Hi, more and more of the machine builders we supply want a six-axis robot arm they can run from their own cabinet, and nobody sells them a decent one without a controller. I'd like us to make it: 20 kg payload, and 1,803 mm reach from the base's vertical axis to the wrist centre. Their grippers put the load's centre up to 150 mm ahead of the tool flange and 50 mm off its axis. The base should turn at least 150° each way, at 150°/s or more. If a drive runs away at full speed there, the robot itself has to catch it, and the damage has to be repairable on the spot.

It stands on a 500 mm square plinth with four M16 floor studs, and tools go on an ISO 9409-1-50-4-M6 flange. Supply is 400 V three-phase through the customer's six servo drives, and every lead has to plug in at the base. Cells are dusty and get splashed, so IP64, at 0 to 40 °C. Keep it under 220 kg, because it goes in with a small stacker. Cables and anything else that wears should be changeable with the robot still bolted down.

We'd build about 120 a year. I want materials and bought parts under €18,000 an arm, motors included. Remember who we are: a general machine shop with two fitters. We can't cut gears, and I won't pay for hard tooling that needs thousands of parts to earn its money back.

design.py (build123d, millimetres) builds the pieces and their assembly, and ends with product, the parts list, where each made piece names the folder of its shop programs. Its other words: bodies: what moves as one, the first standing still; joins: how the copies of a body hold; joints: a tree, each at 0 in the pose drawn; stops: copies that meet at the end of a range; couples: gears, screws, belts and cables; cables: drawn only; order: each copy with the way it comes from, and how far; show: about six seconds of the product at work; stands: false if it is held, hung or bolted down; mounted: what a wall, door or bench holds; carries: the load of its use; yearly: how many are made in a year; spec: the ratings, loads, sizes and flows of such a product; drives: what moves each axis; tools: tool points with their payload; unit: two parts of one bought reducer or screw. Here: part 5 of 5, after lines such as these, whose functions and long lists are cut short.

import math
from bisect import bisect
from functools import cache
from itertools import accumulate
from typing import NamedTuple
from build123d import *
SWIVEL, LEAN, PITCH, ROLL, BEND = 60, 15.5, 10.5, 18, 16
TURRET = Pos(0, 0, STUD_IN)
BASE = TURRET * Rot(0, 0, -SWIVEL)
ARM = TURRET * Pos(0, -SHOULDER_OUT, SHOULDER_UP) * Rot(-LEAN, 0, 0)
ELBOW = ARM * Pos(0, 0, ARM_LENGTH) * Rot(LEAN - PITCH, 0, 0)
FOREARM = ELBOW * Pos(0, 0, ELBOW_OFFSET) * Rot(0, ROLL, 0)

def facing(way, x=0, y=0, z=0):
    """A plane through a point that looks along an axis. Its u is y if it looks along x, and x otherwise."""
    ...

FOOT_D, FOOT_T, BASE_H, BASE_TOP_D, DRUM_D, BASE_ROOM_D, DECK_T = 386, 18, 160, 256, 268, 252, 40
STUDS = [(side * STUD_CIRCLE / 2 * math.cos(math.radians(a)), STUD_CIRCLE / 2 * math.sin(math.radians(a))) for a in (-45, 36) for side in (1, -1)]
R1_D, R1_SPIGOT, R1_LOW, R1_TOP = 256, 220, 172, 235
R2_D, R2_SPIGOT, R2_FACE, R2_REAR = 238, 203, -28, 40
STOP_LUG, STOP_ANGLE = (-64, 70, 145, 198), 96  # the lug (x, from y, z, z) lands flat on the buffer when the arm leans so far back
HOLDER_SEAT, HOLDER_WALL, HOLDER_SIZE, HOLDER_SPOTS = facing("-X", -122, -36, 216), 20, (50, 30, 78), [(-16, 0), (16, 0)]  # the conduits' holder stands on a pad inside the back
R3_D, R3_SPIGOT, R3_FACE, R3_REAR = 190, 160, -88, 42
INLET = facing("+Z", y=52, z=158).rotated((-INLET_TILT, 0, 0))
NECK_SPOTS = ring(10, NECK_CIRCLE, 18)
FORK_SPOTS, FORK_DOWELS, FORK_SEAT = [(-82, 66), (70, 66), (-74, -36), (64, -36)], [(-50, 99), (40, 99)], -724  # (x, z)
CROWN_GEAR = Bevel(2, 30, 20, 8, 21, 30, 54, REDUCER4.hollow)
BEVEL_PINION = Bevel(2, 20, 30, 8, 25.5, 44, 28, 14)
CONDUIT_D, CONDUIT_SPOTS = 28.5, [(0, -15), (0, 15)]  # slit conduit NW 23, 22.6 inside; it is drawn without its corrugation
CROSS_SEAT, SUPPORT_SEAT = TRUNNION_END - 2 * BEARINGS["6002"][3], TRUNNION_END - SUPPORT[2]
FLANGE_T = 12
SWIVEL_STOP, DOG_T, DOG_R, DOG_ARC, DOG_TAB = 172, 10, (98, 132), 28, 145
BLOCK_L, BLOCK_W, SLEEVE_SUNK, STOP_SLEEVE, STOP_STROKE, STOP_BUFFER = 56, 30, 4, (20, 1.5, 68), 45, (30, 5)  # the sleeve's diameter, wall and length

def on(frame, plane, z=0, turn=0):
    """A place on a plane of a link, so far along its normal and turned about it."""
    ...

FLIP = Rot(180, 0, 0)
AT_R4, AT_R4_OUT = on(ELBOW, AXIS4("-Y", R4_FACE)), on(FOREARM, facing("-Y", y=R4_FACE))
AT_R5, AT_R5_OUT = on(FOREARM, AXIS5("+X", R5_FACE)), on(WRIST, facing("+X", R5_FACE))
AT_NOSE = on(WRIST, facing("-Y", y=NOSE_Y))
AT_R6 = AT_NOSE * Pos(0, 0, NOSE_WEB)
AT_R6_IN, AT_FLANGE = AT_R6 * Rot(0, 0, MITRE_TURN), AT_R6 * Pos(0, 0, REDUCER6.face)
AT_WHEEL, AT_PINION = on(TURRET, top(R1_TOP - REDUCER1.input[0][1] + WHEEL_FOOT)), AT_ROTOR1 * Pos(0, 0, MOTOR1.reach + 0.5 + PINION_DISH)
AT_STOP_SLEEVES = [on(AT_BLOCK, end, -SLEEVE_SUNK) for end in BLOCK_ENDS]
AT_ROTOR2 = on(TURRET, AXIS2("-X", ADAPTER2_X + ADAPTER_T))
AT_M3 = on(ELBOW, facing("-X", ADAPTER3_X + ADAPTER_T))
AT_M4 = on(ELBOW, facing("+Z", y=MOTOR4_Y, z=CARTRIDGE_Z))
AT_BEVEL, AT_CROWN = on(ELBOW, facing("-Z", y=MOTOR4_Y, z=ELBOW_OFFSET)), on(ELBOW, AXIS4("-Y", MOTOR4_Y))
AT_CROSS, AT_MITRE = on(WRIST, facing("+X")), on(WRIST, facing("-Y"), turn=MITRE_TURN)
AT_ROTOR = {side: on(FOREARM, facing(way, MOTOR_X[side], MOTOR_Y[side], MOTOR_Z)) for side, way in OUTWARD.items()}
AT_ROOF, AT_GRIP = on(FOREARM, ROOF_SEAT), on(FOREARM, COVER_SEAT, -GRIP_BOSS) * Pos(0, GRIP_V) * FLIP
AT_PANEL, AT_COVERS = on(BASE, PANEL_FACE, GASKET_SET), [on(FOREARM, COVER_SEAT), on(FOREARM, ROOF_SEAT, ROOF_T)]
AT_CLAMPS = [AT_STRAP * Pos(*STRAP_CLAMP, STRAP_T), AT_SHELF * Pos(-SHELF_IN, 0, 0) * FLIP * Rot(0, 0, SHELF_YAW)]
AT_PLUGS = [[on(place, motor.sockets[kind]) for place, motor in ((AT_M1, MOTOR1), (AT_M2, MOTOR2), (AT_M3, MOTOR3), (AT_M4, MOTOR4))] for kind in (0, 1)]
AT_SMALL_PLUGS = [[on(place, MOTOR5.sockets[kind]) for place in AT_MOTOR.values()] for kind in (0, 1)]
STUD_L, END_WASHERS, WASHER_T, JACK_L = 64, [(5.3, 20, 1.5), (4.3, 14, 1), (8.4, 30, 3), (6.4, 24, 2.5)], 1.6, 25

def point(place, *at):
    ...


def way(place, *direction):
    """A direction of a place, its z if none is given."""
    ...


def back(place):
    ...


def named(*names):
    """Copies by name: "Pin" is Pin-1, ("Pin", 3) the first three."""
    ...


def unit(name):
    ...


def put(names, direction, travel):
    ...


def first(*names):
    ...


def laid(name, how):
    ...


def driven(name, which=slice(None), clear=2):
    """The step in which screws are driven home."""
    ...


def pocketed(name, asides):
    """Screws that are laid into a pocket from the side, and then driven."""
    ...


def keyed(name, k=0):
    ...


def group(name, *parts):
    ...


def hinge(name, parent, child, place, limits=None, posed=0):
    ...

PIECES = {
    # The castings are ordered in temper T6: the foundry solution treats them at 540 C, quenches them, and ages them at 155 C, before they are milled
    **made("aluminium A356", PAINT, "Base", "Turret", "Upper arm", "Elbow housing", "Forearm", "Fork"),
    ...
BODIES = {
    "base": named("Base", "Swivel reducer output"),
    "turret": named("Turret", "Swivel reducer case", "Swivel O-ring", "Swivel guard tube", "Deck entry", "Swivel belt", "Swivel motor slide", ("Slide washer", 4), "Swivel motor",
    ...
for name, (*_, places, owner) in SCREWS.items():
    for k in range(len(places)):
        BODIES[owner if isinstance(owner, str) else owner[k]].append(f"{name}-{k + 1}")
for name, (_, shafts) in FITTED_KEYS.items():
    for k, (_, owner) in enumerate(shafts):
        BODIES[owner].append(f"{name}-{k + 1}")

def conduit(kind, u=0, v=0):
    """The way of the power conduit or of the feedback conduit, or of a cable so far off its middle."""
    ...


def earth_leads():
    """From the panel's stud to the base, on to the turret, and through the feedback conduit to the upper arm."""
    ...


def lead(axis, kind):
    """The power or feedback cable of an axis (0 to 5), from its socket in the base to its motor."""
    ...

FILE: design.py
# ---------------------------------------------------------------- order of assembly
UP, DOWN, RIGHT, LEFT = [0, 0, 1], [0, 0, -1], [1, 0, 0], [-1, 0, 0]
AHEAD, BEHIND, NEAR, FAR = way(AT_R4), back(AT_R4), back(AT_R5), way(AT_R5)


def plugged(k):
    return [put(f"{name} plug-{k + 1}", way(AT_PLUGS[kind][k]), 12) for kind, name in enumerate(("Power", "Feedback"))]


def direct_drive(name, k, adapter, key, washer, end_screw):
    """Reducer, adapter and motor of axis 2 or 3. The sleeve goes in on the motor, over the bushes."""
    return [group(f"{name} reducer", first(*unit(name)), laid(f"{name} O-ring", "opened"), put([f"Coupling bush-{6 * k + n + 1}" for n in range(6)], RIGHT, 5), driven("Bush screw", slice(6 * k, 6 * k + 6))),
            put(f"@{name} reducer", LEFT, 90), driven(f"{name} case screw"), put(adapter, RIGHT, 90), driven(f"{name} adapter screw", clear=70),
            group(f"{name} motor", first(f"{name} motor", f"{name} motor shaft"), key, put(f"{name} sleeve", LEFT, 50), put(washer, LEFT, 5), end_screw),
            put(f"@{name} motor", RIGHT, 130), driven(f"{name} motor screw", clear=190)]


def clamp_on(bracket, k):
    return group(bracket, first(bracket), put(f"Conduit clamp-{k + 1}", way(AT_CLAMPS[k]), 10), driven("Clamp screw", slice(2 * k, 2 * k + 2)),
                 put([f"Clamp nut-{2 * k + n}" for n in (1, 2)], back(AT_CLAMPS[k]), 10))


def mitre_steps(k, key, direction):
    return [put(f"Mitre shim-{k + 1}", direction, 20), keyed(key), put(f"Mitre gear-{k + 1}", direction, 20), put(f"Mitre washer-{k + 1}", direction, 5), driven("Mitre end screw", slice(k, k + 1))]


def wrist_motor(k, name, outward):
    """The motor of axis 5 or 6 slides into the forearm from the front, on its hanger and with its pulley."""
    return [group(f"{name} motor", first(f"Wrist motor-{k + 1}", f"Wrist motor shaft-{k + 1}"), keyed("Wrist motor key", k), put(f"Motor hanger-{k + 1}", outward, 115),
                  driven("Wrist motor screw", slice(4 * k, 4 * k + 4)), put(f"Motor pulley-{k + 1}", outward, 30), put(f"Motor disc-{k + 1}", outward, 8), driven("Motor disc screw", slice(k, k + 1))),
            put(f"@{name} motor", AHEAD, 330), put([f"Hanger washer-{4 * k + n + 1}" for n in range(4)], way(AT_ROOF), 25), driven("Hanger screw", slice(4 * k, 4 * k + 4), 12)]


def wrist_belt(k, name, outward):
    """The slack belt is fed in through the cheek, laid over the motor's disc through the port beside it, and then over the cheek's pulley. It is changed the same way.
    The bend's loop slides upright between disc and wall until it stands round the disc; a finger pushes it in, and its seat is seen and felt under the disc."""
    return [put(f"Drive pulley-{k + 1}", outward, 45), laid(f"{name} belt", "threaded"), put(f"Pulley disc-{k + 1}", outward, 30), driven("Pulley screw", slice(k, k + 1)), driven("Jack screw", slice(k, k + 1), 12),
            put(f"Cap gasket-{k + 1}", outward, 5), put(("Near cap", "Far cap")[k], outward, 5), driven("Cap screw", slice(6 * k, 6 * k + 6))]


def through_belly(name, direction, travel):
    """The step of a piece that goes in at the belly's window, and then sideways to its place."""
    return {"put": [name], "path": [[round(v * far, 2) for v in to] for to, far in ((direction, travel), (way(AT_COVERS[0]), 60))]}


def into_trough(name, *moves):
    """The step of a piece that comes in from the rear, over the box's roof, and goes down to the swivel's stop. moves: from its place, before it rises."""
    return {"put": [name], "path": [[round(v, 2) for v in Vector(*move).rotate(Axis.Z, -SWIVEL)] for move in (*moves, (0, 0, 50), (0, 150, 0))]}


def stop_sleeve(k, side):
    """A sleeve is laid in behind the rail and pushed into the block; its buffer is then pressed down behind it."""
    return [into_trough(f"Stop sleeve-{k + 1}", (side * (SLEEVE_SUNK + 1), 0, 0), (0, 2, 0)),
            group(f"stop buffer {k + 1}", first(f"Stop washer-{k + 1}"), put(f"Stop buffer-{k + 1}", way(AT_STOP_SLEEVES[k]), 8)), into_trough(f"@stop buffer {k + 1}")]


ORDER = [
    # The base stands on an open trestle until the last step. The twelve leads come ready-made, with socket and plug. Once the links are up, each is fed
    # in at the panel's window, plug first, and drawn through the guard tubes; the slit conduits, the split entries and the strain reliefs close round them
    first("Base"), put("Earth lug-1", DOWN, 140), driven("Earth screw"),
    put("Stop block", UP, 50), put("Keeper rail", UP, 30), driven("Keeper rail screw"),
    group("swivel", first(*unit("Swivel")), laid("Swivel O-ring", "opened"), put("Swivel wheel", UP, 10), driven("Wheel screw"), put("Turret", UP, 50),
          driven("Swivel case screw"), put([("Dog dowel", 2)], DOWN, 20), put("Stop dog", DOWN, 20), driven("Stop dog screw")),
    put("@swivel", UP, 140), put("Swivel pressure ring", DOWN, 140), driven("Swivel output screw"),
    # The belt goes in at the deck's window, over the wheel and down round it. To change it, the motor is lifted, and the leads are freed at the panel and drawn up with their tube
    laid("Swivel belt", "threaded"),
    group("swivel motor", first("Swivel motor", "Swivel motor shaft"), keyed("Large motor key"), put("Swivel motor slide", DOWN, 55), driven("Swivel motor screw"),
          put("Swivel pinion", DOWN, 55), put("Large end washer-1", DOWN, 8), driven("Large end screw", slice(0, 1))),
    put("@swivel motor", UP, 65), put([("Slide washer", 4)], UP, 10), driven("Slide screw"), driven("Pull screw"), put("Belt gasket", UP, 10), put("Belt cover", UP, 10), driven("Belt cover screw"),
    put("Swivel guard tube", UP, 160), put("Shoulder buffer", UP, 20), put("Bonding lug-1", UP, 10), driven("Earth bond screw", slice(0, 1)),
    *direct_drive("Shoulder", 0, "Large adapter", keyed("Large motor key", 1), "Large end washer-2", driven("Large end screw", slice(1, 2))),
    clamp_on("Turret strap", 0), put("@Turret strap", LEFT, 20), driven("Strap screw"),
    put("Upper arm", LEFT, 70), put("Shoulder pressure ring", LEFT, 130), driven("Shoulder output screw"), put("Bonding lug-2", LEFT, 130), driven("Earth bond screw", slice(1, 2)),

    group("elbow", first("Elbow housing"), *direct_drive("Elbow", 1, "Elbow adapter", keyed("Elbow motor key"), "Elbow end washer", driven("Elbow end screw")), put("Roll lip seal", AHEAD, 145),
          group("roll reducer", first(*unit("Roll")), laid("Roll O-ring", "opened"), put("Crown gear", BEHIND, 10), driven("Crown screw")),
          put("@roll reducer", AHEAD, 90), driven("Roll case screw"),
          # A fitting cone on the guard tube's end opens the seal's lip, and is taken out at the cable inlet
          group("roll plate", first("Roll plate"), put("Roll guard tube", AHEAD, 160)), put("@roll plate", AHEAD, 160), driven("Roll plate screw"),
          group("cartridge", first("Bevel cartridge"),
                group("pinion shaft", first("Pinion shaft"), *[put([f"Pinion bearing inner ring-{k}", f"Pinion bearing outer ring-{k}"], back(AT_M4), 55) for k in (2, 1)],
                      laid("Pinion circlip", "opened"), keyed("Coupling key")),
                put("@pinion shaft", way(AT_M4), 90), put("Pinion bearing shim", way(AT_M4), 35), put("Cartridge retainer", way(AT_M4), 35), driven("Cartridge retainer screw"), put("Pinion lip seal", way(AT_M4), 30),
                put("Pinion shim", way(AT_M4), 20), keyed("Pinion key"),
                put("Bevel pinion", way(AT_M4), 22), put("Pinion washer", way(AT_M4), 8), driven("Pinion end screw"), put("Bevel shim", way(AT_M4), 120), laid("Cartridge O-ring", "opened")),
          put("@cartridge", back(AT_M4), 120),
          group("roll motor", first("Roll motor", "Roll motor shaft"), keyed("Roll motor key"), put("Coupling", way(AT_M4), 35), driven("Coupling screw", slice(0, 1))),
          put("@roll motor", back(AT_M4), 70), driven("Roll motor screw"), driven("Coupling screw", slice(1, 2), 50), driven("Coupling plug", clear=10), driven("Grease plug")),
    put("@elbow", RIGHT, 30), put("Elbow pressure ring", LEFT, 110), driven("Elbow output screw"),
    put("Forearm", AHEAD, 20), *pocketed("Neck screw", [way(FOREARM, u, 0, v) for u, v in NECK_SPOTS]),
    put("Motor plate", way(AT_ROOF), 40), driven("Motor plate screw"), *wrist_motor(1, "Flange", FAR), *wrist_motor(0, "Bend", NEAR),
    group("wrist unit", first("Fork"), put([("Dowel", 2)], BEHIND, 12),
          group("bend reducer", first(*unit("Bend")), keyed("Bend input key"), put([("Bend dowel", 2)], FAR, 10)), put("Wrist body", way(AT_NOSE), 125), put("@bend reducer", NEAR, 70), driven("Bend case screw"), driven("Bend output screw"),
          # The seal goes on from the oil's side, so that its lip trails over the shaft's lead-in
          group("trunnion", first("Trunnion"), put("Cross bearing shim", FAR, 25),
                group("cross shaft", first("Cross shaft"), *[put([f"Cross bearing inner ring-{k}", f"Cross bearing outer ring-{k}"], FAR, 40) for k in (1, 2)], keyed("Cross pulley key")),
                put("@cross shaft", FAR, 45), put("Cross lip seal", NEAR, 25), *mitre_steps(0, "Cross gear key", NEAR)),
          put("@trunnion", FAR, 85), driven("Trunnion screw"), put(["Support bearing inner ring", "Support bearing outer ring"], FAR, 50), put("Trunnion retainer", FAR, 40), driven("Trunnion retainer screw"),
          group("nose", first("Wrist nose"), put(unit("Flange"), way(AT_NOSE), 80), put([("Nose dowel", 2)], back(AT_NOSE), 20), driven("Flange case screw"), *mitre_steps(1, "Flange input key", back(AT_NOSE))),
          put("@nose", way(AT_NOSE), 60), driven("Nose screw"), put("Tool flange", way(AT_NOSE), 10), driven("Flange screw"), driven("Wrist oil plug")),
    put("@wrist unit", AHEAD, 30), *pocketed("Fork screw", [NEAR if x < 0 else FAR for x, _ in FORK_SPOTS]), *wrist_belt(0, "Bend", NEAR), *wrist_belt(1, "Flange", FAR),
    *[step for k in range(4) for step in plugged(k)], through_belly("Cable grip-1", way(AT_COVERS[0], 0, 1, 0), 24), driven("Cable grip screw"),
    *[through_belly(f"Wrist {name} plug-{k + 1}", way(AT_SMALL_PLUGS[kind][k]), 10) for kind, name in enumerate(("power", "feedback")) for k in (0, 1)],
    put("Cable entry", way(on(ELBOW, INLET)), 10), driven("Entry screw"), clamp_on("Elbow shelf", 1), put("@Elbow shelf", way(AT_CLAMPS[1]), 40), driven("Shelf screw"),
    # The holder is closed round the conduits, goes in with them at the arm's lower window, and is screwed from the back
    {"put": named("Conduit holder"), "path": [[round(v, 2) for v in Vector(*move).rotate(Axis.X, -LEAN)] for move in ((-3, 0, 0), (0, -HOLDER_SEAT.origin.Y, 0), (0, 0, -112), (-150, 0, 0))]},
    driven("Holder screw"), put([("Conduit protector", 2)], LEFT, 100), put("Deck entry", UP, 20), driven("Deck entry screw"), put("Strain relief", DOWN, 140), driven("Strain relief screw"),
    *[step for k, place in enumerate(AT_COVERS) for step in (put(f"Cover gasket-{k + 1}", way(place), 10), put(f"Forearm cover-{k + 1}", way(place), 10), driven("Cover screw", slice(4 * k, 4 * k + 4)))],
    put("Oval gasket-1", NEAR, 8), put("Oval plate-1", NEAR, 8), driven("Oval plate screw", slice(0, 2)),
    put("Oval gasket-2", FAR, 8), put("Oval plate-2", FAR, 8), driven("Oval plate screw", slice(2, 4)), put("Hatch gasket", FAR, 8), put("Pulley hatch", FAR, 8), driven("Hatch screw"),
    group("panel", first("Connector panel"), put([("Power socket", 6), ("Feedback socket", 6)], back(AT_PANEL), 26), put([("Power socket nut", 6), ("Feedback socket nut", 6)], way(AT_PANEL), 24),
          put("Contact washer", back(AT_PANEL), 20), put("Earth lug-2", back(AT_PANEL), 20), driven("Earth stud"), *[put(name, way(AT_PANEL), 25) for name in ("Earth nut-1", "Earth washer-1", "Earth nut-2")]),
    put("Panel gasket", way(AT_PANEL), 5), put("@panel", way(AT_PANEL), 22), driven("Panel screw"), put("Floor gasket", DOWN, 10), put("Floor cover", DOWN, 10), driven("Floor cover screw"),
    # The stop's sleeves go into the built robot, as they do after an overrun
    *stop_sleeve(0, 1), *stop_sleeve(1, -1), into_trough("Stop keeper-1"), driven("Keeper screw"),
    *[{"put": [f"Floor {name}-{k + 1}"], "path": [[0, 0, STUD_L], [round(FOOT_D * c, 2) for c in way(BASE, u, v, 0)]]} for name in ("stud", "washer", "nut") for k, (u, v) in enumerate(STUDS)],
]

product = {
    "name": "Six-axis industrial arm, 20 kg, 1803 mm",
    "yearly": 120,
    "pieces": PIECES,
    "bodies": BODIES,
    "joins": [[*named(a, b), "press"] for a, b in (
        ("Roll guard tube", "Roll plate"), ("Pinion lip seal", "Cartridge retainer"), ("Cross lip seal", "Trunnion"), ("Roll lip seal", "Elbow housing"), ("Dowel-1", "Fork"), ("Dowel-2", "Fork"),
        ("Pinion bearing inner ring-1", "Pinion shaft"), ("Pinion bearing inner ring-2", "Pinion shaft"), ("Cross bearing inner ring-1", "Cross shaft"), ("Cross bearing inner ring-2", "Cross shaft"),
        *[(f"{name} dowel-{k}", hole) for name, hole in (("Dog", "Swivel reducer case"), ("Bend", "Bend reducer output"), ("Nose", "Flange reducer case")) for k in (1, 2)])]
    + [[*named("Coupling", shaft), "clamp"] for shaft in ("Roll motor shaft", "Pinion shaft")] + [[f"Stop buffer-{k}", f"Stop washer-{k}", "glue"] for k in (1, 2)],
    "joints": [
        hinge("swivel", "base", "turret", TURRET * Pos(0, 0, R1_LOW), (-170, 170), SWIVEL),
        hinge("shoulder", "turret", "upper arm", on(ARM, facing("+X", R2_FACE)), (-95, 150), -LEAN),
        hinge("elbow", "upper arm", "elbow housing", on(ELBOW, facing("+X", R3_FACE)), (-160, 80), LEAN - PITCH),
        hinge("roll", "elbow housing", "forearm", AT_R4, (-180, 180), -ROLL),
        hinge("bend", "forearm", "wrist", AT_CROSS, (-120, 120), BEND),
        hinge("flange", "wrist", "flange", AT_FLANGE, (-360, 360)),
        hinge("swivel input", "turret", "swivel input", AT_WHEEL), hinge("swivel rotor", "turret", "swivel rotor", AT_PINION * FLIP),
        hinge("shoulder rotor", "turret", "shoulder rotor", AT_ROTOR2 * FLIP), hinge("elbow rotor", "elbow housing", "elbow rotor", AT_M3 * FLIP),
        hinge("roll input", "elbow housing", "roll input", AT_R4), hinge("roll rotor", "elbow housing", "roll rotor", AT_BEVEL * Pos(0, 0, BEVEL_PINION.back)),
        hinge("bend input", "forearm", "bend input", AT_R5), hinge("bend rotor", "forearm", "bend rotor", AT_ROTOR[-1] * FLIP),
        hinge("flange input", "wrist", "flange input", AT_R6), hinge("cross shaft", "wrist", "cross shaft", AT_CROSS * Pos(0, 0, CROSS_SEAT)), hinge("flange rotor", "forearm", "flange rotor", AT_ROTOR[1]),
    ],
    "stops": [*[{"joint": "swivel", "at": side * SWIVEL_STOP - SWIVEL, "between": named("Stop dog", "Stop block")} for side in (1, -1)],
              {"joint": "shoulder", "at": LEAN - STOP_ANGLE, "between": named("Upper arm", "Shoulder buffer")}],
    "couples": [
        *[{"follows": follower, "drive": name.lower(), "ratio": ratio, "between": [unit(name)[2], unit(name)[1]], "unit": True} for name, follower, ratio in (
            ("Swivel", "swivel input", 89), ("Shoulder", "shoulder rotor", -119), ("Elbow", "elbow rotor", 119), ("Roll", "roll input", -59), ("Bend", "bend input", -80), ("Flange", "flange input", -41))],
        {"follows": "swivel rotor", "drive": "swivel input", "between": named("Swivel pinion", "Swivel wheel"), "belt": "Swivel belt-1"},
        {"follows": "roll rotor", "drive": "roll input", "ratio": -CROWN_GEAR.teeth / BEVEL_PINION.teeth, "between": named("Bevel pinion", "Crown gear")},
        {"follows": "cross shaft", "drive": "flange input", "ratio": -1, "between": named(("Mitre gear", 2))},
        {"follows": "bend rotor", "drive": "bend input", "between": ["Motor pulley-1", "Drive pulley-1"], "belt": "Bend belt-1"},
        # The cross shaft's angle counts from the wrist, so this motor turns by the bend's angle besides; the couple leaves that out
        {"follows": "flange rotor", "drive": "cross shaft", "between": ["Motor pulley-2", "Drive pulley-2"], "belt": "Flange belt-1"},
    ],
    "drives": [  # the controller's ramps keep the tilt on the swivel's bearings within their 2850 Nm: at full reach the shoulder uses 2400 of its peak
        {"joint": "swivel", "by": named("Swivel motor", "Swivel motor shaft"), "rated": 822, "peak": 1962, "speed": 165, "brake": True},
        {"joint": "shoulder", "by": named("Shoulder motor", "Shoulder motor shaft"), "rated": 1283, "peak": 3062, "speed": 170, "brake": True},
        {"joint": "elbow", "by": named("Elbow motor", "Elbow motor shaft"), "rated": 600, "peak": 1500, "speed": 190, "brake": True},
        {"joint": "roll", "by": named("Roll motor", "Roll motor shaft"), "rated": 225, "peak": 540, "speed": 360, "brake": True},
        {"joint": "bend", "by": ["Wrist motor-1", "Wrist motor shaft-1"], "rated": 70, "peak": 160, "speed": 360, "brake": True},
        {"joint": "flange", "by": ["Wrist motor-2", "Wrist motor shaft-2"], "rated": 40, "peak": 90, "speed": 550, "brake": True, "with": "bend"},
    ],
    "tools": [{"on": "Tool flange-1", "at": point(AT_FLANGE, 0, 0, FLANGE_T), "payload_kg": 20}],
    "carries": [{"on": ["Tool flange-1"], "newtons": 200}],
    # Supply, all from the buyer's cabinet, which holds the fuses, the six drives and the two-channel stop circuit (it removes torque and drops the brakes):
    #   motor power, 400 V three-phase from each axis's drive, on Power socket 6 to 1 for axes 1 to 6; rated / peak 6 / 18, 9 / 27, 4.5 / 14, 2.5 / 8, 1.2 / 4 and 1.2 / 4 A;
    #     cable 4 x 2.5 mm2 for axes 1 and 2, 4 x 0.75 mm2 for 3 and 4, 4 x 0.5 mm2 for 5 and 6, each with the motor's earth and a screened brake pair
    #   brakes, 24 V from each drive's brake output, 0.4 to 1 A, in the same power cable
    #   encoders, 5 V 0.2 A and serial data from each drive's feedback input, on Feedback socket 6 to 1; the motor's temperature sensor is in the same cable
    #   protective earth, 16 mm2 between the nuts of the panel's stud, and on by a lead to the base; bonding leads of 4 mm2 go on to the turret and the upper arm.
    #     The motors' earth wires earth the elbow housing and the forearm, through seats that are masked against paint and anodising
    # The cables are of torsion grade (360 degrees a metre), and are clamped untwisted with the axes at zero: 0.65 m lie free between the clamps of the swivel, and 0.5 m between those of the roll.
    # At rated torque each wrist motor gives 1.1 of its 1.27 Nm and loses 45 W with its brake. Hanger and plate (0.7 K/W) take that to the forearm's walls, and the motor runs some 50 K over the room.
    "cables": [*earth_leads(), *[lead(axis, kind) for axis in range(6) for kind in (0, 1)], *[{"d": CONDUIT_D, "finish": "black plastic", "through": conduit(kind)} for kind in (0, 1)]],
    "order": ORDER,
    "show": [
        {"move": {"swivel": -35, "shoulder": 50, "elbow": 5, "roll": 18, "bend": 30}, "seconds": 1.3},
        {"move": {"shoulder": 62, "elbow": 12, "bend": 11, "flange": 90}, "seconds": 0.7},
        {"move": {"swivel": -130, "shoulder": 25, "elbow": -25, "roll": 100, "bend": -60, "flange": -90}, "seconds": 1.4},
        {"move": {"swivel": -150, "shoulder": 58, "elbow": 10, "roll": 18, "bend": 17, "flange": -290}, "seconds": 1.1},
        {"move": {"swivel": 0, "shoulder": 0, "elbow": 0, "roll": 0, "bend": 0, "flange": 0}, "seconds": 1.5},
    ],
    "stands": False,
    "mounted": named("Base", ("Floor stud", 4)),
    "spec": {"grams": 198000, "volts": 400, "ip": 64, "mates": [["Tool flange-1", "PCD 50"]],
             "loads": [{"on": "Tool flange-1", "newtons": 200, "way": DOWN, "at": point(AT_FLANGE, 0, 0, FLANGE_T)}]},
}
